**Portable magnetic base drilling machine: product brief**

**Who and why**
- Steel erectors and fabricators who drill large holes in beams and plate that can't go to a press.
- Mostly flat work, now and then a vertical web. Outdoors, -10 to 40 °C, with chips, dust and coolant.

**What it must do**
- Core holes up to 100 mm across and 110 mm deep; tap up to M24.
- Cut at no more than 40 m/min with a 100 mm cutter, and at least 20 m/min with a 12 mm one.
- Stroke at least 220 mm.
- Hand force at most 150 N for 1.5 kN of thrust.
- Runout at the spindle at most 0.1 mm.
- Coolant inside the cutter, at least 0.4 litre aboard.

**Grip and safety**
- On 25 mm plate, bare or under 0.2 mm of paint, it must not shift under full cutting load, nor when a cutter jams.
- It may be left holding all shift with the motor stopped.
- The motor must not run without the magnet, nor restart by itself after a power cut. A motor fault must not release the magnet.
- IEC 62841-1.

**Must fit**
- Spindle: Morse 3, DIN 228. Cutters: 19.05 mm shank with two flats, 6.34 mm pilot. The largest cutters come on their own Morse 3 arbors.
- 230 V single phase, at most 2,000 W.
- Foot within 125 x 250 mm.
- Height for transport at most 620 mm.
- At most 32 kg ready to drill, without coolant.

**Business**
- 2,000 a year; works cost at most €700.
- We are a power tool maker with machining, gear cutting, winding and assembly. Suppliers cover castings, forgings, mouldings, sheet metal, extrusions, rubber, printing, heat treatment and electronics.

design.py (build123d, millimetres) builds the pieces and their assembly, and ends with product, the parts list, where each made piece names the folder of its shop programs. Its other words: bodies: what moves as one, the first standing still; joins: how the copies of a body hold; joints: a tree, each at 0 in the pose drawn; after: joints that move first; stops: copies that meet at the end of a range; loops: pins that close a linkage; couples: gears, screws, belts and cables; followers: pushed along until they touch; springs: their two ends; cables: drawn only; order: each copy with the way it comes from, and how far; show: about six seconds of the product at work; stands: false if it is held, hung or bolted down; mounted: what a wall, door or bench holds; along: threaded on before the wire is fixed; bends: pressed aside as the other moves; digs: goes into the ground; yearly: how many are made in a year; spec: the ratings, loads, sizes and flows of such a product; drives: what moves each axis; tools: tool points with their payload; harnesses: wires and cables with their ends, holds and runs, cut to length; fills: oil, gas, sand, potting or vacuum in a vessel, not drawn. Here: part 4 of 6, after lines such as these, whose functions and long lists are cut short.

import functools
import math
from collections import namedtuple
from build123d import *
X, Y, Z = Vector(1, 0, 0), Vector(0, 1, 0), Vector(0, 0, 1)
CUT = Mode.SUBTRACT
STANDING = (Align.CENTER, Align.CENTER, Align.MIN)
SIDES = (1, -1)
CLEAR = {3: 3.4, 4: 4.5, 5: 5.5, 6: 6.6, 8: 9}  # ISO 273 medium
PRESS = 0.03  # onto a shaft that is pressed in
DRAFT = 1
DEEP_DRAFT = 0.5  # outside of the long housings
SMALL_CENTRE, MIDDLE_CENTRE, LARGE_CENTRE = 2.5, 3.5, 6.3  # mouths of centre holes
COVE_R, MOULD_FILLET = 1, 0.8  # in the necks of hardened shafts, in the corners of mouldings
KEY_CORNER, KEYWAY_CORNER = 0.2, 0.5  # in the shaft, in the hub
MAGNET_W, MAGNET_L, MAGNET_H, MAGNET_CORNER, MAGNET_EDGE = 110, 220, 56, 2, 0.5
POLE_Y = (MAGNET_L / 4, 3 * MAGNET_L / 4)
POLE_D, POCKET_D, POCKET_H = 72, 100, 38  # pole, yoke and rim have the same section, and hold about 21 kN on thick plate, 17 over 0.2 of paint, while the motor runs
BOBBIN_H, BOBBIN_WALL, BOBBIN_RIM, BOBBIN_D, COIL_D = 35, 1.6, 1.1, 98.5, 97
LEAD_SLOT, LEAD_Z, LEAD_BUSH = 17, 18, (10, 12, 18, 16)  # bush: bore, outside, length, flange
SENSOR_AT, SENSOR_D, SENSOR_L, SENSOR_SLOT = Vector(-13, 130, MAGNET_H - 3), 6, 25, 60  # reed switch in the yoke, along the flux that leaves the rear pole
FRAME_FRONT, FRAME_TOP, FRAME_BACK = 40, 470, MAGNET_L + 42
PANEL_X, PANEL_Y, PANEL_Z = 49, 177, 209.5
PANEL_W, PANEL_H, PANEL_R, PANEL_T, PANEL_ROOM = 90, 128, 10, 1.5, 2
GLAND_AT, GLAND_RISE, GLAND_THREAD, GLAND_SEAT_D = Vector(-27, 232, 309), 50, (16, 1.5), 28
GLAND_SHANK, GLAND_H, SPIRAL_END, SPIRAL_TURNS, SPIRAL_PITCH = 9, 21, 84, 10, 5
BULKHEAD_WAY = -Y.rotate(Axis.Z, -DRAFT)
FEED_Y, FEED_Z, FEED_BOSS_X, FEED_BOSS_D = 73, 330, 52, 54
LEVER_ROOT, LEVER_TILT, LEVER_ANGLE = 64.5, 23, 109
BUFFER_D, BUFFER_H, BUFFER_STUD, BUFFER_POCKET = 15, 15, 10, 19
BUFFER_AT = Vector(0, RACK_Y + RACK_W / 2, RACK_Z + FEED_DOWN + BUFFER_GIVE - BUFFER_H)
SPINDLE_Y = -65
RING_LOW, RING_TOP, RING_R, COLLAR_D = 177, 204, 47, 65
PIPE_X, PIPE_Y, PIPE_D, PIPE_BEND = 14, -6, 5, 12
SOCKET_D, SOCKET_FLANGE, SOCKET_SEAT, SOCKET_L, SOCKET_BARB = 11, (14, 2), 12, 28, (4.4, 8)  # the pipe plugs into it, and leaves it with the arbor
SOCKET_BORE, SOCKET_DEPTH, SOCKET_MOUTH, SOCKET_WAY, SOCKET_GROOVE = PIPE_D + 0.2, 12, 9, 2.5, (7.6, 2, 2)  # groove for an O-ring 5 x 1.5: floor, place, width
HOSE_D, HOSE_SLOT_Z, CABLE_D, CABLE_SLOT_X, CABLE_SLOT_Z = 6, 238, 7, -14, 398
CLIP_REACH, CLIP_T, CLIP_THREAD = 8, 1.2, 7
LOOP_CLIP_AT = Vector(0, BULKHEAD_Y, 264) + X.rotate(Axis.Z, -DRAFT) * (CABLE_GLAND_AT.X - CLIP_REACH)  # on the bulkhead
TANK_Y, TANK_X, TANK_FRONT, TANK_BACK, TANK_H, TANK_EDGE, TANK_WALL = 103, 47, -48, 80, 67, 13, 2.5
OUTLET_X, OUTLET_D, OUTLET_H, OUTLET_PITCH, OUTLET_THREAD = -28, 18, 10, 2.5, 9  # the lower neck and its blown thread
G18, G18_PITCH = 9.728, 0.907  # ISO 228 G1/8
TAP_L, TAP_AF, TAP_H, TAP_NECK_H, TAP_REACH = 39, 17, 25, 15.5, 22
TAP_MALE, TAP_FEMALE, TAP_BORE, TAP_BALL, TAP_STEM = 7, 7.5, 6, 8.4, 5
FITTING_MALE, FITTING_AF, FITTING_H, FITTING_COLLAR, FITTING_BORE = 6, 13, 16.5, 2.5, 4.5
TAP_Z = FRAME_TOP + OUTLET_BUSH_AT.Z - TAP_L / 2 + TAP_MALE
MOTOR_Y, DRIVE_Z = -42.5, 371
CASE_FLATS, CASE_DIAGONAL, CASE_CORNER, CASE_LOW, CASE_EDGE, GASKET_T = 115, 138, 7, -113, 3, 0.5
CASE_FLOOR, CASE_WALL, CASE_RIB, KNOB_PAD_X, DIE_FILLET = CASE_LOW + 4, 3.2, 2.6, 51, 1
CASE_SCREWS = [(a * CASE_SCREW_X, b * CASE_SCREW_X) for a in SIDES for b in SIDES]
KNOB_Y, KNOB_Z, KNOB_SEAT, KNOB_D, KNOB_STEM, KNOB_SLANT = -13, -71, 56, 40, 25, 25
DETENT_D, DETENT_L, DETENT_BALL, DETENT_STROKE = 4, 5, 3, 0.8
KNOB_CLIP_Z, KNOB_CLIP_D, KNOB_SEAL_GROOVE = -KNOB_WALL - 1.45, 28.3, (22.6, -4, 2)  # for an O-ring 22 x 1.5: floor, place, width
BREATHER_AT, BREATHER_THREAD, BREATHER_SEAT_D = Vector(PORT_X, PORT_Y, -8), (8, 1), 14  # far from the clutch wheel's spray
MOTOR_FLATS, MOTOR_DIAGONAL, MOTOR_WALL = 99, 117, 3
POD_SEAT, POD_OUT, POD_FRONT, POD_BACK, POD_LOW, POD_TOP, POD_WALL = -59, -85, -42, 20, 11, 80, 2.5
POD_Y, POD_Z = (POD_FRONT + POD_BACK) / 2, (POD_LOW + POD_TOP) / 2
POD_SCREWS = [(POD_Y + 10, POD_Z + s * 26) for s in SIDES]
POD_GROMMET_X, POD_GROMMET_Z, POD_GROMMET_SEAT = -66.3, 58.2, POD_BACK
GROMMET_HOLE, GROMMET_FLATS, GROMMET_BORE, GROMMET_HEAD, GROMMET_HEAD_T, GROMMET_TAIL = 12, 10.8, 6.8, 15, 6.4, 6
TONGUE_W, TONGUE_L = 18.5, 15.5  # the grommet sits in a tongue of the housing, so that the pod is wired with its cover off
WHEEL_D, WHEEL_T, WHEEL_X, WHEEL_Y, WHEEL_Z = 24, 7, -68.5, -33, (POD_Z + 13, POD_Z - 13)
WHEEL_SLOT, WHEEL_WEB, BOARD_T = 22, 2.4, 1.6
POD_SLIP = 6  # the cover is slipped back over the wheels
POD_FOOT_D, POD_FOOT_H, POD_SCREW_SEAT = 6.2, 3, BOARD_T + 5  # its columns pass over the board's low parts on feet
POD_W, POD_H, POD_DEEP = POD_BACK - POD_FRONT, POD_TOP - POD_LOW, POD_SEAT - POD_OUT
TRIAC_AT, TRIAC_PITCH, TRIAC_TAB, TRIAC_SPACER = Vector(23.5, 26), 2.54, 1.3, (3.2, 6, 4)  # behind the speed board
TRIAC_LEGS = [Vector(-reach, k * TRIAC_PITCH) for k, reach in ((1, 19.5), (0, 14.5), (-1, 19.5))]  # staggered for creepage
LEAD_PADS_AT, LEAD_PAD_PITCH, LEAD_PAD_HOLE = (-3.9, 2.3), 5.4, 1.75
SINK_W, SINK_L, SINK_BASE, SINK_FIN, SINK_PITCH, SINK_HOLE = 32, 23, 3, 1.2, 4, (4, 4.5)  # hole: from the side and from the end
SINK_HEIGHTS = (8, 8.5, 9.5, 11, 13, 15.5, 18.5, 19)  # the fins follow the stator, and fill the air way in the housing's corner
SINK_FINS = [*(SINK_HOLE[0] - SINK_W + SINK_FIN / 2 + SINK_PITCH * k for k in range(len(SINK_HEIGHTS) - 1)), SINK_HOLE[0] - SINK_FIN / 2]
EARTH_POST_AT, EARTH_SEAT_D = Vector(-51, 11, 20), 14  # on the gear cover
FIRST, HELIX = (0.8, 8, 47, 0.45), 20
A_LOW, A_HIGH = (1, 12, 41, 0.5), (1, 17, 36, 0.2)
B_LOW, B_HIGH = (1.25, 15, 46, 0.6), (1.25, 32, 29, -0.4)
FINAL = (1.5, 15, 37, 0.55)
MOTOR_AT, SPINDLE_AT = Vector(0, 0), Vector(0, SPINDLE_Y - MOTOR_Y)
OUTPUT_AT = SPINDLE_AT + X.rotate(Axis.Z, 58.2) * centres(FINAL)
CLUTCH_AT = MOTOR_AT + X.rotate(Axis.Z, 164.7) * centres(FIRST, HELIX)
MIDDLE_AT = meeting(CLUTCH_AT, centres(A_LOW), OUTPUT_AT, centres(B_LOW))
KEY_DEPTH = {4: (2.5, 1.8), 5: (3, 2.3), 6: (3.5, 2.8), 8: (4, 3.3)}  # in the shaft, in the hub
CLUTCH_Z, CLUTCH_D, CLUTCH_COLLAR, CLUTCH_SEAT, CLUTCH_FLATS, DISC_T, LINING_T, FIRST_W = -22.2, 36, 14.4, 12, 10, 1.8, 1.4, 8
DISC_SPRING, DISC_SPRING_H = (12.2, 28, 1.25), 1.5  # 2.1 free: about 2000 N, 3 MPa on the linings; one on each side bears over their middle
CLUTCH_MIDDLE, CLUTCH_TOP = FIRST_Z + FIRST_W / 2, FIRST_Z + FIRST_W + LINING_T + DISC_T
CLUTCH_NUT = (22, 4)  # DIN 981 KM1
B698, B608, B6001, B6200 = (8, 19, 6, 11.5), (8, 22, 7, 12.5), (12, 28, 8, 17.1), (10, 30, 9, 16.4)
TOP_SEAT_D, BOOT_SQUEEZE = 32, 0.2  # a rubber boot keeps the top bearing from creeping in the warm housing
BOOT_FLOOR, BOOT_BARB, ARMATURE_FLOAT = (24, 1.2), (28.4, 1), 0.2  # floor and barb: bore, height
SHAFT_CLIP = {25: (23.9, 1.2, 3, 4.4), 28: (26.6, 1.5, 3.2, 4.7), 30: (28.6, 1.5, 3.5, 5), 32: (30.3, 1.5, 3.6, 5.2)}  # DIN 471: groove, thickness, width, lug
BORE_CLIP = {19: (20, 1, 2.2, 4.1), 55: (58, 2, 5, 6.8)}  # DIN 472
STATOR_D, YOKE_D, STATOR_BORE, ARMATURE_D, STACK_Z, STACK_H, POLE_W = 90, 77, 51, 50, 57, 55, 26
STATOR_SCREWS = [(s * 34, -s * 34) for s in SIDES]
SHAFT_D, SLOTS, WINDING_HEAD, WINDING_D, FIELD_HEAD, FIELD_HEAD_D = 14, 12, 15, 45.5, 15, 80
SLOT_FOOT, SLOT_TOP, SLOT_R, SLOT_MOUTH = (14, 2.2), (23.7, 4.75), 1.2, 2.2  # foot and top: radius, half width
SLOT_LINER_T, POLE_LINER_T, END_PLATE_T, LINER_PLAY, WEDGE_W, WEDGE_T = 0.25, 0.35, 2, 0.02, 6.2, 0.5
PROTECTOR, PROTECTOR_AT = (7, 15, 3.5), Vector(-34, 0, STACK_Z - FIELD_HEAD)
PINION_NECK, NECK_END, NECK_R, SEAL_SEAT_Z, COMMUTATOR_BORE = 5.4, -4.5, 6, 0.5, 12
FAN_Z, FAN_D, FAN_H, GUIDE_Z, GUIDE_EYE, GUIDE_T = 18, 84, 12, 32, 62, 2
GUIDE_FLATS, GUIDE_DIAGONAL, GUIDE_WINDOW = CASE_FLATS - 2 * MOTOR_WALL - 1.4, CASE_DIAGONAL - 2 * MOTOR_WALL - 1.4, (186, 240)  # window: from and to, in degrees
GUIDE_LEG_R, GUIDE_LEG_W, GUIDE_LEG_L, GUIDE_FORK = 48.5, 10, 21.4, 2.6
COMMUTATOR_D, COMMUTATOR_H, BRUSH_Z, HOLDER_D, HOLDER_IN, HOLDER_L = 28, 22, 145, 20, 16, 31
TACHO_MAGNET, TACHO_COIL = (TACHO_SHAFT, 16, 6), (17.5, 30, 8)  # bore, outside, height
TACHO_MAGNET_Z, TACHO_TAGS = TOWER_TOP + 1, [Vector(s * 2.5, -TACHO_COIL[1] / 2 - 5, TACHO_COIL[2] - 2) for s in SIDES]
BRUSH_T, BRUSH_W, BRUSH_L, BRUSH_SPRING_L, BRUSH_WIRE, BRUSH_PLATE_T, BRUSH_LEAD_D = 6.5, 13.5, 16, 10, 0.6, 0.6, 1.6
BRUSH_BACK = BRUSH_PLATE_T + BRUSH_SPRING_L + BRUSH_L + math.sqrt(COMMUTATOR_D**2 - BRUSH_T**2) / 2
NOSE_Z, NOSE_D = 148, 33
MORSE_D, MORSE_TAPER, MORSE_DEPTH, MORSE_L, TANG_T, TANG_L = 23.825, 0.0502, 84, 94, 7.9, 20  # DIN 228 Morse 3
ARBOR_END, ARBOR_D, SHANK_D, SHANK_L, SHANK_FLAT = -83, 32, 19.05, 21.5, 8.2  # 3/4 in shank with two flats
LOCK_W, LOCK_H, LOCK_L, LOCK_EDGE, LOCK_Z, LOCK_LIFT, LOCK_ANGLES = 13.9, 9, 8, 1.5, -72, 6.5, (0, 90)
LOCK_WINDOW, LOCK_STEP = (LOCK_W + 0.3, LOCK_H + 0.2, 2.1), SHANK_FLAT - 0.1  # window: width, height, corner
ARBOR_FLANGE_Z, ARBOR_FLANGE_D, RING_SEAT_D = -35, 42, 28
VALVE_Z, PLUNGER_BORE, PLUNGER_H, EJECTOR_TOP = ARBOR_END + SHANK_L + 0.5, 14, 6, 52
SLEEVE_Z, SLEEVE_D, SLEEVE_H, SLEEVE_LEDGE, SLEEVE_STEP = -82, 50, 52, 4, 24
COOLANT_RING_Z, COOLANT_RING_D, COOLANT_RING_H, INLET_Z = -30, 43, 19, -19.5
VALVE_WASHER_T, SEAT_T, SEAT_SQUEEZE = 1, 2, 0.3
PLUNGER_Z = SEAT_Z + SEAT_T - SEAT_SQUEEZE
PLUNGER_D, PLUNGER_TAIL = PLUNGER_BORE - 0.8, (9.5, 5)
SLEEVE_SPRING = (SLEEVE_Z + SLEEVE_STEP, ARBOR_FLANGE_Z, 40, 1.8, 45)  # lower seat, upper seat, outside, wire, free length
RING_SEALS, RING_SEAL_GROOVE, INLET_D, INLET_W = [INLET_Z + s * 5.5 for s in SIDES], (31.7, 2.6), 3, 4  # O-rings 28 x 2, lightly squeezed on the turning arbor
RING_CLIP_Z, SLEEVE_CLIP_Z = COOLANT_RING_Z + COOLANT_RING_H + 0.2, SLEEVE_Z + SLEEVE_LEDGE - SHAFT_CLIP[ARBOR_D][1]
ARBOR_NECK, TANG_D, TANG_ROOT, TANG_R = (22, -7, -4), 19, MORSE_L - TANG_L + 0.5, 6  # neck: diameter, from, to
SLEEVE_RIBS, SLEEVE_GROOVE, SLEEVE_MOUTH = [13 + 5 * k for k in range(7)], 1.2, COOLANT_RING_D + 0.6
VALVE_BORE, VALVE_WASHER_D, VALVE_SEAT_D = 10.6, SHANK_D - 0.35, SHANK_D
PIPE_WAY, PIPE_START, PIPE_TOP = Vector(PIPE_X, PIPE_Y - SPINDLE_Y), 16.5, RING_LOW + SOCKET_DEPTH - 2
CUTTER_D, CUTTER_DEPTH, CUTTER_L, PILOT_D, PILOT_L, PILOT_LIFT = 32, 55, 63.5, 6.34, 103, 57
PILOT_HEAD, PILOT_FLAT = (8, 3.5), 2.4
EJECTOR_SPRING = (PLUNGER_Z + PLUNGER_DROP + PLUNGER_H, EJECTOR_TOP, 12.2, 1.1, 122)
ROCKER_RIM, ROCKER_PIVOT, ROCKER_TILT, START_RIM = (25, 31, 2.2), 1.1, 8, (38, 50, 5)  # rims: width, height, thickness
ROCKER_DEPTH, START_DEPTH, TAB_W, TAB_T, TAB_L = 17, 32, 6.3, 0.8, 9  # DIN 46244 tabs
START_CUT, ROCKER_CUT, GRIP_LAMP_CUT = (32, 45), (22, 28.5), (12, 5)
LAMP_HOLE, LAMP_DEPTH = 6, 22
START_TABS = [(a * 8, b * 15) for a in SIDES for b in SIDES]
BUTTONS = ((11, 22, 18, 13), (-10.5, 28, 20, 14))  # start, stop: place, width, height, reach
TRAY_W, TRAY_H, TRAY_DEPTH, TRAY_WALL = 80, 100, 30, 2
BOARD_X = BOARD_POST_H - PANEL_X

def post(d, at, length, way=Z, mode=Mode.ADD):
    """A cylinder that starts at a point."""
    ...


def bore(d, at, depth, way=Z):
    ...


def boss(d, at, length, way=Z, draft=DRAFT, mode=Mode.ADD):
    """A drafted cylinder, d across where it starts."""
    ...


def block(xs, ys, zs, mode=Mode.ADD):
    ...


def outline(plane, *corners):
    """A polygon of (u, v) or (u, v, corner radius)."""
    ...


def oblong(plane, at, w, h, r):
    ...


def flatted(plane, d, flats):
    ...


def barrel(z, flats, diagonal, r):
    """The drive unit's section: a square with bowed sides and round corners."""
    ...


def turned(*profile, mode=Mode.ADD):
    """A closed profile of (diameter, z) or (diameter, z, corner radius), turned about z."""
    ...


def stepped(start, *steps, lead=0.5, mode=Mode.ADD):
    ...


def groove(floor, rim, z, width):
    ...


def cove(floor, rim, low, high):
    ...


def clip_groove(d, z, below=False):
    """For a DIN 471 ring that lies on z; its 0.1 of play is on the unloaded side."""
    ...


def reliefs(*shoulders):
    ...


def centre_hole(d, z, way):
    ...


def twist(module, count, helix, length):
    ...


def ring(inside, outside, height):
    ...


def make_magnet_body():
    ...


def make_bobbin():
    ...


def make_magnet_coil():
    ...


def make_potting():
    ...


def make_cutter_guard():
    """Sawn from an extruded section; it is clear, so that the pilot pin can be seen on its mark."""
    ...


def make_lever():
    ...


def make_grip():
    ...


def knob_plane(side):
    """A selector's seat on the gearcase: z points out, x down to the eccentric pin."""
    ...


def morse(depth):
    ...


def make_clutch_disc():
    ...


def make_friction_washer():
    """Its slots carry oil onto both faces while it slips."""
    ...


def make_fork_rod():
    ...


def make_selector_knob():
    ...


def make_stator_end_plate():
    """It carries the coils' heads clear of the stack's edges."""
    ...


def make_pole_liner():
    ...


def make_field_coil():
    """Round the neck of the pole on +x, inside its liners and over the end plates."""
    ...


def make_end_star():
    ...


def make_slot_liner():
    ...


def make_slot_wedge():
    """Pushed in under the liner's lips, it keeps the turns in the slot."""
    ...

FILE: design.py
def make_air_guide():
    """It fills the housing, and its collar meets the stator: the fan draws only through the motor, and by a window over the heat sink."""
    collar = STACK_Z - GUIDE_Z
    with BuildPart() as guide:
        with BuildSketch():
            add(barrel(0, GUIDE_FLATS, GUIDE_DIAGONAL, CASE_CORNER - MOTOR_WALL))
            Circle(GUIDE_EYE / 2 + GUIDE_T, mode=CUT)
            with Locations(*CASE_SCREWS):
                Circle(5.5, mode=CUT)
            with Locations((EARTH_POST_AT.X + 0.5, 6)):  # for the pod's rib and the earth lug
                RectangleRounded(10, 22, 1, align=(Align.MAX, Align.CENTER), mode=CUT)
        extrude(amount=GUIDE_T)
        turned((GUIDE_EYE, 0), (STATOR_D + 4, 0), (STATOR_D + 4, GUIDE_T), (STATOR_D + 0.3, GUIDE_T, MOULD_FILLET), (STATOR_D - 0.1, collar), (STATOR_D - 3.3, collar), (STATOR_D - 4.2, GUIDE_T, 1), (GUIDE_EYE, GUIDE_T, 1))
        window = outline(Plane.XY.offset(collar - 14), (0, 0), *(tuple(X.rotate(Axis.Z, angle) * GUIDE_EYE)[:2] for angle in GUIDE_WINDOW))
        extrude(window, 14, taper=-DRAFT, mode=CUT)
        for x, y in STATOR_SCREWS:
            extrude(oblong(Plane((x, y, collar - 4), x_dir=(x, y, 0), z_dir=Z), (0, 0), 16, 7, 1), 4, taper=-DRAFT, mode=CUT)
        for angle, length in ((-45, GUIDE_LEG_L), (45, GUIDE_LEG_L + GUIDE_FORK)):  # legs on the gear cover's ribs keep it off the fan; two straddle them
            with BuildSketch(), PolarLocations(GUIDE_LEG_R, 2, start_angle=angle):
                Rectangle(GUIDE_T, GUIDE_LEG_W)
            extrude(amount=-length, taper=DEEP_DRAFT)
        with BuildSketch(Plane.XY.offset(-GUIDE_LEG_L - GUIDE_FORK)), PolarLocations(GUIDE_LEG_R, 2, start_angle=45):
            Rectangle(2 * GUIDE_T, CASE_RIB + 2.2)
        extrude(amount=GUIDE_FORK, taper=5 * DRAFT, mode=CUT)
    return guide.part


def pod_cover_room():
    roof = POD_DEEP - POD_WALL
    with BuildPart() as room:
        extrude(oblong(Plane.XY, (0, 0), POD_W - 2 * POD_WALL, POD_H - 2 * POD_WALL, 1.5), roof, taper=DRAFT)
        extrude(oblong(Plane.XY, (POD_WALL / 2 - POD_W / 2, POD_GROMMET_Z - POD_Z), 3 * POD_WALL, TONGUE_W + 0.5, 0.5), TONGUE_L + 0.25, taper=DEEP_DRAFT)  # for the housing's tongue
        for (y, z), s in zip(POD_SCREWS, SIDES):
            extrude(oblong(Plane.XY.offset(roof), (POD_Y - y, z - POD_Z + s * 2), 10, 14, 5), BOARD_T + POD_FOOT_H - roof, taper=DRAFT, mode=CUT)
            boss(POD_FOOT_D, (POD_Y - y, z - POD_Z, BOARD_T + POD_FOOT_H), POD_FOOT_H, -Z, mode=CUT)
    return room.part


def make_pod_cover():
    """Its rim lies on z = 0; x points to the machine's front, y up."""
    with BuildPart() as cover:
        extrude(oblong(Plane.XY, (0, 0), POD_W, POD_H, 4), POD_DEEP, taper=DRAFT)
        fillet(cover.faces().sort_by(Axis.Z)[-1].edges(), 3)
        add(pod_cover_room(), mode=CUT)
        for (y, z), s in zip(POD_SCREWS, SIDES):
            at = Vector(POD_Y - y, z - POD_Z, POD_DEEP)
            extrude(oblong(Plane.XY.offset(POD_DEEP), (at.X, at.Y + s), 6.8, 8.8, 3.4), POD_SCREW_SEAT - POD_DEEP, taper=DRAFT, mode=CUT)
            bore(3.2, at, POD_DEEP, -Z)
        for z in WHEEL_Z:
            extrude(oblong(Plane.YZ.offset(POD_W / 2), (z - POD_Z, POD_SEAT - WHEEL_X + WHEEL_T / 2), WHEEL_SLOT, WHEEL_T + 1.5, 1), -POD_WALL - 1, mode=CUT)
        extrude(oblong(Plane.XY.offset(POD_DEEP), (3, 0), 36, 38, 1), -0.4, mode=CUT)  # sunk field for the wheels' plate
        extrude(oblong(Plane.YZ.offset(POD_W / 2), (0, POD_SEAT - WHEEL_X + WHEEL_T / 2), WHEEL_Z[0] - WHEEL_Z[1] + WHEEL_SLOT + 2, WHEEL_T + 5, 1), -0.6, mode=CUT)  # and one round their slots
    return cover.part


def make_thumbwheel():
    with BuildPart() as part:
        boss(WHEEL_D, (0, 0, 0), WHEEL_T)
        with PolarLocations(WHEEL_D / 2 + 0.3, 30):
            Cone(0.75, 0.9, WHEEL_T, align=STANDING, mode=CUT)
        extrude(pot_shaft_section(0.04), WHEEL_T, mode=CUT)
        turned((10, WHEEL_T), (10.4, WHEEL_WEB), (WHEEL_D - 5, WHEEL_WEB), (WHEEL_D - 4.6, WHEEL_T), mode=CUT)
    return part.part


def make_speed_board():
    with BuildPart() as board:
        with BuildSketch():
            with Locations((POD_SLIP / 2, 0)):
                RectangleRounded(POD_W - 6 - POD_SLIP, POD_H - 6, 2)
            with Locations(TRIAC_AT, *((POD_Y - y, z - POD_Z) for y, z in POD_SCREWS)):
                Circle(1.6, mode=CUT)
            with Locations(*((POD_Y - WHEEL_Y, z - POD_Z) for z in WHEEL_Z)), GridLocations(0, 8.8, 1, 2):  # lugs of the potentiometers
                Circle(1, mode=CUT)
            with Locations(TRIAC_AT), Locations(*TRIAC_LEGS):
                Circle(0.55, mode=CUT)
            with Locations(LEAD_PADS_AT), GridLocations(LEAD_PAD_PITCH, 0, 4, 1, align=Align.MIN):
                Circle(LEAD_PAD_HOLE / 2, mode=CUT)
        extrude(amount=BOARD_T)
    return board.part


def sink_section():
    """Corners in x and z; the triac lies on z = 0, over the origin."""
    corners = [(SINK_HOLE[0], 0), (SINK_HOLE[0] - SINK_W, 0)]
    fins = [(x + side * SINK_FIN / 2, -z) for x, height in zip(SINK_FINS, SINK_HEIGHTS) for side, z in ((-1, SINK_BASE), (-1, height), (1, height), (1, SINK_BASE))]
    return corners + fins[1:-1]


def make_heat_sink():
    with BuildPart() as sink:
        extrude(outline(Plane.XZ.offset(-SINK_HOLE[1]), *sink_section()), SINK_L)
        bore(3, (0, 0, 0), SINK_BASE, -Z)
    return sink.part


# Quick-change arbor


def arbor_body():
    """From the cutter's end to the rim of the flange."""
    stop = SLEEVE_Z + SLEEVE_STEP + LOCK_LIFT
    return (
        (ARBOR_D - 1, ARBOR_END), (ARBOR_D, ARBOR_END + 0.5), (ARBOR_D, stop), (ARBOR_D + 3, stop), (ARBOR_D + 3, ARBOR_FLANGE_Z, 0.5),
        (ARBOR_FLANGE_D, ARBOR_FLANGE_Z), (ARBOR_FLANGE_D, COOLANT_RING_Z),
    )


def arbor_shank(stock=0):
    """From the flange to the tang: the seat of the coolant ring, with a lead-in for its seals, and the Morse 3 taper."""
    (_, low, high), seat, tang = ARBOR_NECK, RING_SEAT_D + stock, MORSE_L - TANG_L
    return (
        (seat, COOLANT_RING_Z), (seat, low - 1 - stock), (RING_SEAT_D - 1, low), (morse(high) + stock, low), (morse(high) + stock, high),
        (morse(tang) + stock, tang), (TANG_D, tang), (TANG_D, MORSE_L, 2),
    )


def make_arbor():
    with BuildPart() as arbor:
        turned((0, ARBOR_END), *arbor_body(), *arbor_shank(), (0, MORSE_L))
        cove(ARBOR_NECK[0], RING_SEAT_D, *ARBOR_NECK[1:])
        for s in SIDES:
            extrude(outline(Plane.YZ, (s * TANG_T / 2, MORSE_L), (s * TANG_T / 2, TANG_ROOT, TANG_R), (s * 12, TANG_ROOT), (s * 12, MORSE_L)), 12, both=True, mode=CUT)
        reliefs((RING_SEAT_D, COOLANT_RING_Z, -1))
        centre_hole(MIDDLE_CENTRE, MORSE_L, -1)
        clip_groove(RING_SEAT_D, RING_CLIP_Z)
        clip_groove(ARBOR_D, SLEEVE_CLIP_Z)
        bore(SHANK_D, Z * ARBOR_END, PLUNGER_Z - ARBOR_END)
        boss(SHANK_D + 1, Z * ARBOR_END, 1, draft=45, mode=CUT)
        bore(BORE_CLIP[19][0], Z * VALVE_Z, BORE_CLIP[19][1] + 0.1)
        bore(PLUNGER_BORE, Z * PLUNGER_Z, EJECTOR_TOP - PLUNGER_Z)
        bore(INLET_D, (-ARBOR_D / 2, 0, INLET_Z), ARBOR_D, X)
        for angle in LOCK_ANGLES:  # each window's floor keeps its pin out of the empty bore
            extrude(oblong(Plane.YZ.rotated((0, 0, angle)).offset(LOCK_STEP), (0, LOCK_Z), *LOCK_WINDOW), ARBOR_D / 2, mode=CUT)
    return arbor.part


def make_lock_pin():
    """Its face covers a whole flat of the cutter's shank, and its back fits the sleeve; shank and sleeve move it by its chamfers."""
    with BuildPart() as pin:
        with BuildSketch():
            Circle(SHANK_FLAT + LOCK_L)
            with Locations((SHANK_FLAT + LOCK_L, 0)):
                Rectangle(2 * LOCK_L, LOCK_W, mode=Mode.INTERSECT)
        extrude(amount=LOCK_H / 2, both=True)
        chamfer(pin.faces().filter_by(Axis.Z).edges(), LOCK_EDGE)
    return pin.part


def sleeve_skin():
    return (SLEEVE_D - 6, 0), (SLEEVE_D, 8, 8), (SLEEVE_D, SLEEVE_H - 4, 3), (SLEEVE_D - 4.5, SLEEVE_H)


def sleeve_bore():
    """From below: room for the circlip, room for the freed pins, the ramp, and the land that locks them."""
    lock = 2 * (SHANK_FLAT + LOCK_L) + 0.1
    return (42, 0), (42, SLEEVE_LEDGE, 0.5), (lock + 3.5, SLEEVE_LEDGE), (lock + 3.5, 6), (lock, 8.5), (lock, SLEEVE_STEP)


def make_arbor_sleeve():
    with BuildPart() as sleeve:
        turned(*sleeve_skin(), (SLEEVE_MOUTH, SLEEVE_H), (SLEEVE_MOUTH, SLEEVE_STEP, 0.5), *sleeve_bore()[::-1])
        for z in SLEEVE_RIBS:
            groove(SLEEVE_D - 1, SLEEVE_D + 1, z, SLEEVE_GROOVE)
    return sleeve.part


def make_coolant_ring():
    inlet, (floor, width) = INLET_Z - COOLANT_RING_Z, RING_SEAL_GROOVE
    with BuildPart() as part:
        stepped(0, (COOLANT_RING_D, COOLANT_RING_H), lead=1)
        bore(RING_SEAT_D + 0.1, (0, 0, 0), COOLANT_RING_H)
        bore(floor, Z * (inlet - INLET_W / 2), INLET_W)
        for z in RING_SEALS:
            bore(floor, Z * (z - COOLANT_RING_Z - width / 2), width)
        bore(INLET_D, Z * inlet, COOLANT_RING_D, X)
        bore(PIPE_D + 0.1, (PIPE_START, 0, inlet), COOLANT_RING_D, X)
    return part.part


def make_coolant_pipe():
    """It feeds the coolant ring; its upright leg plugs into the socket, and keeps the ring from turning."""
    with BuildPart() as pipe:
        with BuildLine(Plane.XZ):
            FilletPolyline((PIPE_START, 0), (PIPE_WAY.length, 0), (PIPE_WAY.length, PIPE_TOP - NOSE_Z - INLET_Z), radius=PIPE_BEND)
        with BuildSketch(Plane.YZ.offset(PIPE_START)):
            Circle(PIPE_D / 2)
            Circle(PIPE_D / 2 - 1, mode=CUT)
        sweep()
    return pipe.part


def pipe_socket_profile():
    """From the hose's barb to the flange."""
    (flange, thick), (barb, length), seat = SOCKET_FLANGE, SOCKET_BARB, SOCKET_D + PRESS
    return (
        (barb - 0.6, SOCKET_L + length), (barb, SOCKET_L + length - 2), (barb, SOCKET_L), (SOCKET_D - 0.5, SOCKET_L), (SOCKET_D - 0.5, SOCKET_SEAT + 1),
        (seat, SOCKET_SEAT), (seat, 0), (flange, 0), (flange, -thick),
    )


def make_pipe_socket():
    floor, low, width = SOCKET_GROOVE
    with BuildPart() as part:
        turned((SOCKET_WAY, SOCKET_L + SOCKET_BARB[1]), *pipe_socket_profile(), (SOCKET_WAY, -SOCKET_FLANGE[1]))
        groove(SOCKET_BARB[0] - 0.4, SOCKET_D, SOCKET_L + 1, SOCKET_BARB[1] - 4)
        bore(SOCKET_BORE, Z * SOCKET_DEPTH, SOCKET_L, -Z)
        boss(SOCKET_MOUTH, Z * -SOCKET_FLANGE[1], 3, draft=45, mode=CUT)
        bore(floor, Z * low, width)
    return part.part


def coil_spring(low, high, outside, wire, free):
    return ring(outside - 2 * wire, outside, high - low)


def make_sleeve_spring():
    return coil_spring(*SLEEVE_SPRING)


def make_ejector_spring():
    return coil_spring(*EJECTOR_SPRING)


def make_valve_washer():
    return ring(VALVE_BORE, VALVE_WASHER_D, VALVE_WASHER_T)


def make_valve_seat():
    return ring(VALVE_BORE, VALVE_SEAT_D, SEAT_T)


def make_plunger():
    with BuildPart() as plunger:
        stepped(0, (PLUNGER_D, PLUNGER_H), (PLUNGER_TAIL[0], PLUNGER_H + PLUNGER_TAIL[1]))
    return plunger.part


def pilot_profile(stock=0):
    head, neck = PILOT_HEAD[0], PILOT_L - PILOT_HEAD[1]
    return (0.6, 0), (PILOT_D + stock, (PILOT_D + stock - 0.6) / 2), (PILOT_D + stock, neck), (head, neck), (head, PILOT_L)


def make_pilot_pin():
    with BuildPart() as pin:
        turned((0, 0), *pilot_profile(), (0, PILOT_L))
        block((PILOT_FLAT, 6), (-6, 6), (0, PILOT_L), CUT)  # the coolant runs down this flat
    return pin.part


# Bought parts


def hexagon(across, z, height, mode=Mode.ADD):
    with BuildSketch(Plane.XY.offset(z)) as section:
        RegularPolygon(across / 2, 6, major_radius=False)
    extrude(section.sketch, height, mode=mode)


def cap_screw(d, length):  # ISO 4762
    head, key = {4: (7, 3), 5: (8.5, 4), 6: (10, 5), 8: (13, 6)}[d]
    with BuildPart() as screw:
        stepped(-length, (d, 0), (head, d), lead=d / 10)
        hexagon(key, 0.45 * d, d, CUT)
    return screw.part


def button_screw(d, length):  # ISO 7380
    with BuildPart() as screw:
        turned((0, -length), (d, -length), (d, 0), (1.9 * d, 0), (1.9 * d, 0.1 * d), (1.5 * d, 0.36 * d), (0.85 * d, 0.55 * d), (0, 0.55 * d))
        hexagon({3: 2, 4: 2.5, 5: 3}[d], 0.2 * d, d, CUT)
    return screw.part


def countersunk_screw(d, length):  # ISO 10642
    with BuildPart() as screw:
        turned((0, -length), (d, -length), (d, -0.62 * d), (2.24 * d, 0), (0, 0))
        hexagon(2 * d / 3, -0.4 * d, d, CUT)
    return screw.part


def set_screw(d, length):  # ISO 4026
    with BuildPart() as screw:
        stepped(-length, (d, 0))
        hexagon(d / 2, -d / 2, d, CUT)
    return screw.part


def tapping_screw(d, length):  # ISO 7049
    with BuildPart() as screw:
        turned((0, -length), (0.2 * d, -length), (d, 0.8 * d - length), (d, 0), (1.9 * d, 0), (1.9 * d, 0.8 * d, 0.35 * d), (0, 0.8 * d))
        with Locations((0, 0, 0.8 * d)):
            Box(d, 0.2 * d, 0.8 * d, mode=CUT)
            Box(0.2 * d, d, 0.8 * d, mode=CUT)
    return screw.part


def nut(d, across, height):
    with BuildPart() as part:
        hexagon(across, 0, height)
        bore(d, (0, 0, 0), height)
    return part.part


def dowel(d, length):  # ISO 2338
    with BuildPart() as pin:
        stepped(0, (d, length), lead=0.3)
    return pin.part


def ball(d):
    with BuildPart() as part:
        Sphere(d / 2)
    return part.part

def o_ring(inside, cord):
    with BuildPart() as part:
        Torus((inside + cord) / 2, cord / 2)
    return part.part


def plain_bush(inside, outside, length):  # ISO 2795, s7 outside
    with BuildPart() as bush:
        stepped(0, (outside + 0.04, length))
        bore(inside, (0, 0, 0), length)
    return bush.part


def inner_ring(size):
    return ring(size[0], size[3], size[2])


def outer_ring(size):
    return ring(size[3] + 0.6, size[1], size[2])


def needle_d(size):
    return (size[1] - size[0]) / 2 - size[4]


def needle_cup(size):
    inside, outside, width, _, wall = size
    with BuildPart() as cup:
        Cylinder(outside / 2, width)
        fillet(cup.edges().filter_by(GeomType.CIRCLE), 0.8 * wall)
        Cylinder(outside / 2 - wall, width - 2 * wall, mode=CUT)
        Cylinder(inside / 2 + 0.2 * needle_d(size), width, mode=CUT)  # the lips keep the cage in
    return cup.part


def needle_cage(size):
    (inside, _, width, count, wall), needle = size, needle_d(size)
    middle, room = (inside + needle) / 2, width - 2 * wall
    with BuildPart() as cage:
        Cylinder(middle + 0.25 * needle, room - 0.2)
        Cylinder(middle - 0.2 * needle, room, mode=CUT)
        with PolarLocations(middle, count):
            Cylinder(needle / 2 - 0.01, room - 0.4 * needle - 0.6)
    return cage.part


def shaft_seal(size):  # DIN 3760 A; its open side faces +z
    inside, outside, width = size
    lip = (inside + 4.5, width - 0.4), (inside + 3, width - 0.4), (inside, width - 1.8), (inside, width - 2.2), (inside + 3, 2)
    with BuildPart() as seal:
        turned((inside + 3, 0), (outside, 0), (outside, width), (outside - 3, width), (outside - 3, 2), (inside + 4.5, 2), *lip)
    return seal.part


def shaft_circlip(d):  # DIN 471, sprung into its groove
    floor, thick, width, lug = SHAFT_CLIP[d]
    with BuildPart() as clip:
        with BuildSketch():
            with Locations((0, 0.2 * width)):
                Circle(floor / 2 + 0.8 * width)
            Rectangle(12, floor, align=(Align.CENTER, Align.MAX))
            Circle(floor / 2 + lug, mode=Mode.INTERSECT)
            Circle(floor / 2, mode=CUT)
            Rectangle(4, floor, align=(Align.CENTER, Align.MAX), mode=CUT)
            with Locations(*((s * 4, -floor / 2 - lug / 2 + 0.5) for s in SIDES)):
                Circle(1, mode=CUT)
        extrude(amount=thick)
    return clip.part


def crescent_ring():
    """It is pushed into its groove from +y."""
    floor, thick = SHAFT_CLIP[KNOB_STEM][:2]
    with BuildPart() as clip:
        add(ring(floor, KNOB_CLIP_D, thick))
        block((-0.47 * floor, 0.47 * floor), (-floor, 0), (0, thick), CUT)
    return clip.part


def bore_circlip(d):  # DIN 472, sprung into its groove
    floor, thick, width, lug = BORE_CLIP[d]
    with BuildPart() as clip:
        with BuildSketch():
            Circle(floor / 2)
            with Locations((0, -0.2 * width)):
                Circle(floor / 2 - 0.8 * width, mode=CUT)
            reach = (floor - lug) / 2 - 0.1
            with Locations(*((s * lug, -math.sqrt(reach**2 - lug**2)) for s in SIDES)):
                Circle(lug / 2)
                Circle(1, mode=CUT)
            Rectangle(lug + 0.4, floor, align=(Align.CENTER, Align.MAX), mode=CUT)
        extrude(amount=thick)
    return clip.part


def parallel_key(size):  # DIN 6885 A
    with BuildPart() as key:
        extrude(oblong(Plane.XY, (0, 0), size[2], size[0], size[0] / 2), size[1])
        chamfer(key.faces().filter_by(Axis.Z).edges(), KEY_CORNER)
    return key.part


def disc_spring():  # DIN 2093, as tightened; it stands on its rim
    inside, outside, thick = DISC_SPRING
    with BuildPart() as disc:
        turned((outside, 0), (outside, thick), (inside, DISC_SPRING_H), (inside, DISC_SPRING_H - thick))
    return disc.part


def slotted_nut():  # DIN 981
    outside, height = CLUTCH_NUT
    with BuildPart() as part:
        turned((CLUTCH_SEAT, 0), (outside - 5, 0), (outside, 1.4), (outside, height), (CLUTCH_SEAT, height))
        with PolarLocations(outside / 2, 4):
            Box(4, 3, height, align=STANDING, mode=CUT)
    return part.part


def detent_body():
    with BuildPart() as body:
        stepped(0, (DETENT_D, DETENT_L), lead=0.2)
        bore(DETENT_BALL + 0.1, (0, 0, 0), DETENT_L - 0.5)
    return body.part


def oil_plug():  # DIN 908 M10 x 1
    with BuildPart() as plug:
        stepped(-8, (10, 0), (14, 3))
        hexagon(5, -2, 5, CUT)
    return plug.part


def breather():
    with BuildPart() as vent:
        stepped(-12, (6.5, -7), (BREATHER_THREAD[0], 0), (10, 5))
        hexagon(11, 0, 3)
        bore(3, Z * -11, 13)  # up to the membrane under its cap
        bore(2, (-4, 0, -9.5), 8, X)  # the air comes in behind the closed end, which keeps the spray off
    return vent.part


def annular_cutter():
    flutes, fluted, r = 8, CUTTER_L - 3, CUTTER_D / 2
    with BuildSketch() as section:
        Circle(r)
        with PolarLocations(r + 0.8, flutes):
            Circle(3.8, mode=CUT)
    with BuildPart() as cutter:
        add(Solid.extrude_linear_with_rotation(section.face(), (0, 0, 0), Z * fluted, 100))
        stepped(fluted, (CUTTER_D - 1, CUTTER_L), (SHANK_D - 0.02, CUTTER_L + SHANK_L), lead=0)
        chamfer(cutter.faces().sort_by(Axis.Z)[-1].edges(), 1)
        bore(CUTTER_D - 10, (0, 0, 0), CUTTER_DEPTH + 2)
        bore(PILOT_D + 0.06, (0, 0, 0), CUTTER_L + SHANK_L)
        for k in range(flutes):  # relief behind each cutting edge
            extrude(outline(Plane.YZ.rotated((0, 0, (k + 0.5) * 360 / flutes)).offset(9), (-3.5, -0.1), (5, -0.1), (5, 2.6)), 9, mode=CUT)
        flat = CUTTER_L + LOCK_Z - ARBOR_END
        for angle in LOCK_ANGLES:
            notch = outline(Plane.XZ.rotated((0, 0, angle)), (SHANK_FLAT, flat - 3.2), (SHANK_FLAT, flat + 3.2), (SHANK_FLAT + 3, flat + 6.2), (SHANK_FLAT + 3, flat - 6.2))
            extrude(notch, 8, both=True, mode=CUT)
    return cutter.part


def commutator():
    with BuildPart() as part:
        turned((COMMUTATOR_BORE, 0), (COMMUTATOR_D + 3, 0), (COMMUTATOR_D + 3, 3), (COMMUTATOR_D, 3), (COMMUTATOR_D, COMMUTATOR_H), (COMMUTATOR_BORE, COMMUTATOR_H))
        with BuildSketch():
            with PolarLocations(COMMUTATOR_D / 2 + 1, 2 * SLOTS):
                Rectangle(3.4, 0.5)
        extrude(amount=COMMUTATOR_H, mode=CUT)
    return part.part


def brush_holder():
    with BuildPart() as holder:
        stepped(HOLDER_IN, (HOLDER_D, HOLDER_IN + HOLDER_L))
        Box(BRUSH_T + 0.1, BRUSH_W + 0.1, 100, mode=CUT)
        bore(17, Z * (BRUSH_BACK - BRUSH_PLATE_T), 10)
    return holder.part


def brush_cap():
    with BuildPart() as cap:
        stepped(0, (17, 7))
        block((-9, 9), (-0.7, 0.7), (5, 7), CUT)
    return cap.part


def pot_shaft_section(grip):
    with BuildSketch() as section:
        Circle(3 - grip)
        with Locations((0, 3 - grip)):
            Rectangle(6, 3, mode=CUT)
    return section.sketch


def pot_body():
    with BuildPart() as body:
        Box(9.5, 11, 6.5, align=STANDING)
        bore(6.1, Z, 6)
    return body.part


def pot_shaft():
    shoulder = POD_SEAT - BOARD_T - WHEEL_X
    with BuildPart() as shaft:
        post(6, Z, shoulder + WHEEL_T - 1)
        block((-4, 4), (1.5, 4), (shoulder, shoulder + WHEEL_T), CUT)
    return shaft.part


def triac():
    """TO-220, its tab on z = 0 and its legs bent up to the board."""
    with BuildPart() as part:
        block((-4, 2.8), (-5, 5), (0, TRIAC_TAB))
        block((-12.7, -3.6), (-5, 5), (0, 4.5))
        bore(3.8, (0, 0, 0), TRIAC_TAB)
        for x, y, _ in TRIAC_LEGS:
            block((x, -12), (y - 0.4, y + 0.4), (2.5, 3))
            block((x - 0.25, x + 0.25), (y - 0.4, y + 0.4), (2.5, TRIAC_TAB + TRIAC_SPACER[2] + BOARD_T + 1))
    return part.part


def thermal_switch():
    with BuildPart() as part:
        Box(*PROTECTOR, align=(Align.CENTER, Align.CENTER, Align.MAX))
        fillet(part.edges().filter_by(Axis.Y), 1)
    return part.part


def tacho_coil():
    with BuildPart() as coil:
        add(ring(*TACHO_COIL))
        for x, y, z in TACHO_TAGS:
            block((x - 1.4, x + 1.4), (y, y + 6), (z - 0.25, z + 0.25))
    return coil.part


def bearing_boot():
    """The bearing stands on z = 0, between the barb and the floor."""
    inside, outside, width = B6200[1] - BOOT_SQUEEZE, TOP_SEAT_D + BOOT_SQUEEZE, B6200[2]
    (eye, floor), (mouth, barb) = BOOT_FLOOR, BOOT_BARB
    with BuildPart() as boot:
        turned((inside, -barb), (outside, -barb), (outside, width + floor, 0.8), (eye, width + floor), (eye, width), (inside, width), (inside, 0), (mouth, 0))
    return boot.part


def panel_unit(cut, rim, depth, tabs):
    """A switch housing that snaps into the panel, whose front is z = 0."""
    w, h = cut[0] - 0.2, cut[1] - 0.2
    extrude(oblong(Plane.XY, (0, 0), *rim[:2], 1), rim[2])
    block((-w / 2, w / 2), (-h / 2, h / 2), (-depth, 0))
    for s in SIDES:
        extrude(outline(Plane.YZ, (s * h / 2, -PANEL_T), (s * (h / 2 + 0.7), -PANEL_T - 0.3), (s * h / 2, -9)), w / 4, both=True)
    for x, y in tabs:
        block((x - TAB_W / 2, x + TAB_W / 2), (y - TAB_T / 2, y + TAB_T / 2), (-depth - TAB_L, -depth))


def start_switch():
    with BuildPart() as housing:
        panel_unit(START_CUT, START_RIM, START_DEPTH, START_TABS)
        for y, w, h, _ in BUTTONS:
            extrude(oblong(Plane.XY.offset(-5), (0, y), w + 0.2, h + 0.2, 3.1), 5 + START_RIM[2], mode=CUT)
    return housing.part


def push_button(y, w, h, reach):
    with BuildPart() as button:
        extrude(oblong(Plane.XY.offset(-2), (0, y), w, h, 3), reach + 2)
        fillet(button.faces().sort_by(Axis.Z)[-1].edges(), 2)
    return button.part


def grip_lamp():
    with BuildPart() as lamp:
        panel_unit(GRIP_LAMP_CUT, (14, 7, 1), LAMP_DEPTH, [])
    return lamp.part


def magnet_lamp():
    """Its closed nylon body snaps into the panel, whose front is z = 0."""
    body = LAMP_HOLE - 0.2
    with BuildPart() as lamp:
        turned((0, -LAMP_DEPTH), (body, -LAMP_DEPTH), (body, -6), (LAMP_HOLE + 0.7, -PANEL_T - 0.3), (body, -PANEL_T), (body, 0), (7, 0), (7, 1), (3.4, 1), (3.4, 2.5, 1.4), (0, 2.5))
    return lamp.part


def lead_bush():
    inside, outside, length, flange = LEAD_BUSH
    with BuildPart() as bush:
        turned((inside, -length), (outside - 0.4, -length), (outside + 0.1, 1 - length), (outside + 0.1, 0), (flange, 0), (flange, 1.5), (inside, 1.5, 1))
    return bush.part


def buffer():
    with BuildPart() as part:
        turned((0, -BUFFER_STUD), (4, -BUFFER_STUD), (4, 0), (BUFFER_D, 0), (BUFFER_D, BUFFER_H, 1.5), (0, BUFFER_H))
    return part.part


def reed_sensor():
    with BuildPart() as sensor:
        Box(SENSOR_D, SENSOR_L, SENSOR_D)
        fillet(sensor.edges().filter_by(Axis.Y), 0.5)
    return sensor.part


def spring_pin(d, length):  # ISO 8752, as driven in
    with BuildPart() as pin:
        stepped(0, (d, length))
        bore(0.6 * d, (0, 0, 0), length)
        block((0, d), (-0.3, 0.3), (0, length), CUT)
    return pin.part


def cable_gland():
    shank, across = GLAND_THREAD[0], 19
    with BuildPart() as gland:
        turned((0, -GLAND_SHANK), (shank, -GLAND_SHANK), (shank, 5), (across - 0.4, 5), (across - 0.4, GLAND_H, 2), (0, GLAND_H))
        hexagon(across, 0, 5)
        hexagon(across, 7, 9)
        Hole(CABLE_D / 2 + 0.1)
    return gland.part


def cord_gland():
    """The same gland, with a spiral that keeps the cord from kinking."""
    with BuildPart() as gland:
        add(cable_gland())
        turned((0, GLAND_H), (14, GLAND_H), (11.5, SPIRAL_END - 10), (13, SPIRAL_END - 10), (13, SPIRAL_END), (0, SPIRAL_END))
        for k in range(SPIRAL_TURNS):
            groove(9, 16, GLAND_H + 2 + SPIRAL_PITCH * k, 2.2)
        Hole(CABLE_D / 2 + 0.1)
    return gland.part


def grommet():
    """Its two halves close on the cable, and snap behind the wall."""
    neck = GROMMET_HOLE - 0.2
    with BuildPart() as part:
        turned((0, -GROMMET_TAIL), (GROMMET_HOLE - 1.8, -GROMMET_TAIL), (GROMMET_HOLE + 1, -POD_WALL), (neck, -POD_WALL), (neck, 0), (0, 0))
        Box(GROMMET_HEAD, GROMMET_FLATS - 0.2, 2 * GROMMET_TAIL, mode=Mode.INTERSECT)
        extrude(flatted(Plane.XY, GROMMET_HEAD, GROMMET_FLATS + 2.4), GROMMET_HEAD_T)
        fillet(part.faces().sort_by(Axis.Z)[-1].edges(), 0.8)
        Hole(GROMMET_BORE / 2)
    return part.part


def p_clip(d):
    """Its foot lies on z = 0 round the screw; the cable runs along y."""
    with BuildPart() as clip:
        with BuildSketch(Plane.XZ):
            with Locations((CLIP_REACH, d / 2 + CLIP_T)):
                Circle(d / 2 + CLIP_T)
            Polygon((-4, 0), (CLIP_REACH, 0), (CLIP_REACH, 2 * CLIP_T), (-4, 2 * CLIP_T), align=None)
            with Locations((CLIP_REACH, d / 2 + CLIP_T)):
                Circle(d / 2, mode=CUT)
        extrude(amount=5, both=True)
        bore(CLEAR[3], (0, 0, 0), 2 * CLIP_T)
    return clip.part


def tap_body():
    """Its bore runs along x, its stem along z."""
    inlet, outlet = -TAP_L / 2, TAP_L / 2
    with BuildPart() as tube:
        stepped(inlet, (G18, inlet + TAP_MALE), (TAP_AF - 1, outlet))
        hexagon(TAP_AF, inlet + TAP_MALE, 5)
        hexagon(TAP_AF, outlet, -TAP_FEMALE - 2)
        bore(G18, Z * outlet, TAP_FEMALE, -Z)
    with BuildPart() as body:
        add(Plane.YZ * tube.part)
        post(2 * TAP_STEM, (0, 0, 0), TAP_NECK_H)
        bore(TAP_BORE, X * inlet, TAP_L, X)
        Sphere(TAP_BALL / 2 + 0.15, mode=CUT)
        bore(TAP_STEM + 0.2, (0, 0, 0), TAP_H)
    return body.part


def tap_handle():
    """With its stem and ball."""
    low = TAP_NECK_H + 0.3
    with BuildPart() as handle:
        Sphere(TAP_BALL / 2)
        post(TAP_STEM, (0, 0, 0), low)
        bore(TAP_BORE, -X * TAP_BALL, 2 * TAP_BALL, X)
        with BuildSketch(Plane.XY.offset(low)):
            Circle(TAP_STEM)
            SlotOverall(TAP_REACH, 5.5)
        extrude(amount=TAP_H - low)
        fillet(handle.faces().sort_by(Axis.Z)[-1].edges(), 0.8)
        bore(4.4, Z * TAP_H, 1.2, -Z)
        post(4, Z * (TAP_H - 1.2), 1.1)  # the screw that holds it on the stem
        block((-1.3, 1.3), (-0.3, 0.3), (TAP_H - 1.4, TAP_H), CUT)
    return handle.part


def fitting_body():
    with BuildPart() as body:
        stepped(-FITTING_MALE, (G18, 0), (FITTING_AF - 1.2, FITTING_H))
        hexagon(FITTING_AF, 0, 5)
        stepped(-FITTING_MALE, (FITTING_BORE, 2), (HOSE_D + 0.2, FITTING_H - 6), (HOSE_D + 2, FITTING_H), lead=0, mode=CUT)
    return body.part


def fitting_collar():
    with BuildPart() as collar:
        stepped(FITTING_H - 4.5, (HOSE_D + 1.9, FITTING_H + 1.1), (HOSE_D + 4, FITTING_H + FITTING_COLLAR), lead=0.3)
        bore(HOSE_D + 0.2, (0, 0, 0), FITTING_H + FITTING_COLLAR)
    return collar.part


def switch_housing(tabs):
    """Its height runs along x."""
    (w, h), (rim_w, rim_h, rim_t) = ROCKER_CUT, ROCKER_RIM
    wedge = (h / 2 - 0.2, -0.8), (h / 2 + 0.1, -0.8), (h / 2 + 0.6, -3), (h / 2 - 0.2, -11)  # snaps behind any panel from 0.8 to 3
    with BuildPart() as housing:
        extrude(oblong(Plane.XY, (0, 0), rim_h, rim_w, 1), rim_t)
        chamfer(housing.faces().sort_by(Axis.Z)[-1].edges(), 0.5)
        Box(h - 0.3, w - 0.3, ROCKER_DEPTH, align=(Align.CENTER, Align.CENTER, Align.MAX))
        for s in SIDES:
            extrude(outline(Plane.XZ, *((s * x, z) for x, z in wedge)), 0.22 * w, both=True)
        Box(h - 2.3, w - 1.7, 11.2, mode=CUT)
        bore(1.3, (0, 0.4 - w / 2, ROCKER_PIVOT), w - 0.8, Y)  # the rocker's pivots snap in here
        with Locations(*((y, x, -ROCKER_DEPTH - TAB_L) for x, y in tabs)):
            Box(TAB_T, TAB_W, TAB_L, align=STANDING)
            bore(1.8, (-TAB_T, 0, 0.4 * TAB_L), 2 * TAB_T, X)
    return housing.part


def switch_rocker():
    """Its lower end is pressed: magnet off, or forward running."""
    w, r, dip = ROCKER_CUT[0], ROCKER_CUT[1] / 2 - 1.3, 1.4
    rise = dip + r * math.tan(math.radians(ROCKER_TILT))
    with BuildPart() as rocker:
        with BuildSketch(Plane.XZ), Locations(Location((0, ROCKER_PIVOT), ROCKER_TILT)):
            Circle(r)
            Polygon((0, dip), (-r, rise), (-r, -2), (r, -2), (r, rise), align=None, mode=Mode.INTERSECT)
        extrude(amount=w / 2 - 1, both=True)
        post(1.2, (0, 0.45 - w / 2, ROCKER_PIVOT), w - 0.9, Y)
    return rocker.part


def brush_plate():
    with BuildPart() as plate:
        extrude(oblong(Plane.XY, (0, 0), BRUSH_T + 1.5, BRUSH_W + 1.5, 1), BRUSH_PLATE_T)
        post(BRUSH_LEAD_D + 0.8, Z * BRUSH_PLATE_T, 1)  # the rivet that grips the lead
    return plate.part


def brush_spring():
    rise, coils = BRUSH_SPRING_L - BRUSH_WIRE - 0.1, 7
    with BuildPart() as spring:
        with BuildLine():
            coil = Helix(rise / coils, rise, BRUSH_T / 2 - BRUSH_WIRE, center=Z * (BRUSH_PLATE_T + (BRUSH_SPRING_L - rise) / 2))
        with BuildSketch(Plane(coil @ 0, z_dir=coil % 0)):
            Circle(BRUSH_WIRE / 2)
        sweep(is_frenet=True)
    return spring.part


def brush_lead():
    with BuildPart() as lead:
        post(BRUSH_LEAD_D, Z * (BRUSH_PLATE_T + 1), BRUSH_SPRING_L - 1)
    return lead.part


def brush_carbon():
    heel = BRUSH_PLATE_T + BRUSH_SPRING_L
    with BuildPart() as carbon:
        block((-BRUSH_T / 2, BRUSH_T / 2), (-BRUSH_W / 2, BRUSH_W / 2), (heel, heel + BRUSH_L))
        chamfer(carbon.faces().sort_by(Axis.Z)[0].edges(), 0.5)
        bore(COMMUTATOR_D, (0, -BRUSH_W, BRUSH_BACK), 2 * BRUSH_W, Y)
    return carbon.part


# Places

COILS = [Pos(0, y, POCKET_H - BOBBIN_H) * Rot(0, 0, angle) for y, angle in zip(POLE_Y, (0, 180))]
DRIVE = Pos(0, MOTOR_Y, DRIVE_Z)
TANK = Pos(0, TANK_Y, FRAME_TOP)
TAP = Plane((OUTLET_X, TANK_Y, TAP_Z), x_dir=-Z, z_dir=-X).location
TAP_OUTLET = Plane((OUTLET_X, TANK_Y, TAP_Z - TAP_L / 2), x_dir=Y, z_dir=-Z).location
FEED_SHAFT = Plane((0, FEED_Y, FEED_Z), x_dir=Y.rotate(Axis.X, LEVER_ANGLE), z_dir=X).location
LOOP_CLIP = Plane(LOOP_CLIP_AT, x_dir=Z.cross(BULKHEAD_WAY), z_dir=BULKHEAD_WAY).location
PANEL, TRAY, BOARD = (Plane((x, PANEL_Y, PANEL_Z), x_dir=Y, z_dir=X).location for x in (PANEL_X + PANEL_T, -PANEL_X - TRAY_WALL, BOARD_X))


def facing(at, way):
    return Plane(Vector(at), z_dir=way).location


def left(x, y, z):
    return Plane((x, y, z), x_dir=-Y, z_dir=-X).location


def on(axis, z, angle=0):
    return DRIVE * Pos(axis.X, axis.Y, z) * Rot(0, 0, angle)


def tool(z):
    return Pos(0, SPINDLE_Y, NOSE_Z + z)


def keyed(size, shaft):
    """A key in its seat on the +x side of an upright shaft."""
    return Plane(X * (shaft / 2 - KEY_DEPTH[size[0]][0]), x_dir=Z, z_dir=X).location * parallel_key(size)


def selector(side):
    return DRIVE * knob_plane(side).location


def brush_place(side, out=0):
    return DRIVE * Plane((side * out, 0, BRUSH_Z), x_dir=Y, z_dir=X * side).location


def meshed(angle, count, at, other_count, other_at, tooth=0):
    """The angle of a gear that meshes, with this tooth, in one standing at the given angle."""
    toward = math.degrees(math.atan2(other_at.Y - at.Y, other_at.X - at.X))
    return toward + 180 + (180 + 360 * tooth - (angle - toward) * count) / other_count


POD = DRIVE * left(POD_SEAT, POD_Y, POD_Z)
TRIAC = POD * Pos(TRIAC_AT - Z * (TRIAC_SPACER[2] + TRIAC_TAB))
OUTPUT_ANGLE = meshed(0, FINAL[2], SPINDLE_AT, FINAL[1], OUTPUT_AT, 11)  # the shafts stand so that both high gears can be shifted in
MIDDLE_ANGLE = meshed(OUTPUT_ANGLE + 180, B_LOW[2], OUTPUT_AT, B_LOW[1], MIDDLE_AT, 2)
CLUTCH_ANGLE = meshed(MIDDLE_ANGLE + 180, A_LOW[2], MIDDLE_AT, A_LOW[1], CLUTCH_AT)
CLUTCH_WHEEL_ANGLE = meshed(twist(*FIRST[:2], HELIX, 1), FIRST[1], MOTOR_AT, FIRST[2], CLUTCH_AT)
PIPE_ANGLE = math.degrees(math.atan2(PIPE_WAY.Y, PIPE_WAY.X))
CUTTER_Z, PILOT_Z = ARBOR_END - CUTTER_L, -NOSE_Z
LOCK_WAYS, SOCKET_AT = [X.rotate(Axis.Z, angle) for angle in LOCK_ANGLES], Vector(PIPE_X, PIPE_Y, RING_LOW)
WEDGE = Plane(X * (SLOT_TOP[0] - SLOT_LINER_T), x_dir=Z, z_dir=-X).location
STACK_MIDDLE, END_PLATES_Z = STACK_Z + STACK_H / 2, (STACK_Z - END_PLATE_T, STACK_Z + STACK_H)
UPSIDE_DOWN = Rot(180, 0, 0)
CLUTCH_SIDES = [on(CLUTCH_AT, CLUTCH_MIDDLE, CLUTCH_ANGLE) * Rot(over, 0, 0) * Pos(0, 0, FIRST_W / 2) for over in (180, 0)]

if __name__ == "__main__":
    bobbin, magnet_coil, lever, grip = make_bobbin(), make_magnet_coil(), make_lever(), make_grip()
    clutch_disc, friction_washer, fork_rod = make_clutch_disc(), make_friction_washer(), make_fork_rod()
    selector_knob, field_coil, thumbwheel, lock_pin = make_selector_knob(), make_field_coil(), make_thumbwheel(), make_lock_pin()
    slot_liner, slot_wedge, end_star, pole_liner, stator_end_plate = make_slot_liner(), make_slot_wedge(), make_end_star(), make_pole_liner(), make_stator_end_plate()
    assembly = Compound(children=[
        Location() * make_magnet_body(),  # Magnet body-1
        *[place * bobbin for place in COILS],  # Bobbin
        *[place * magnet_coil for place in COILS],  # Magnet coil
        Location() * make_potting(),  # Potting-1
        Pos(0, MAGNET_L / 2, MAGNET_H) * lead_bush(),  # Lead bush-1
        Pos(SENSOR_AT) * reed_sensor(),  # Holding force sensor-1
        Pos(BUFFER_AT) * buffer(),  # Buffer-1
        Location() * make_cutter_guard(),  # Cutter guard-1
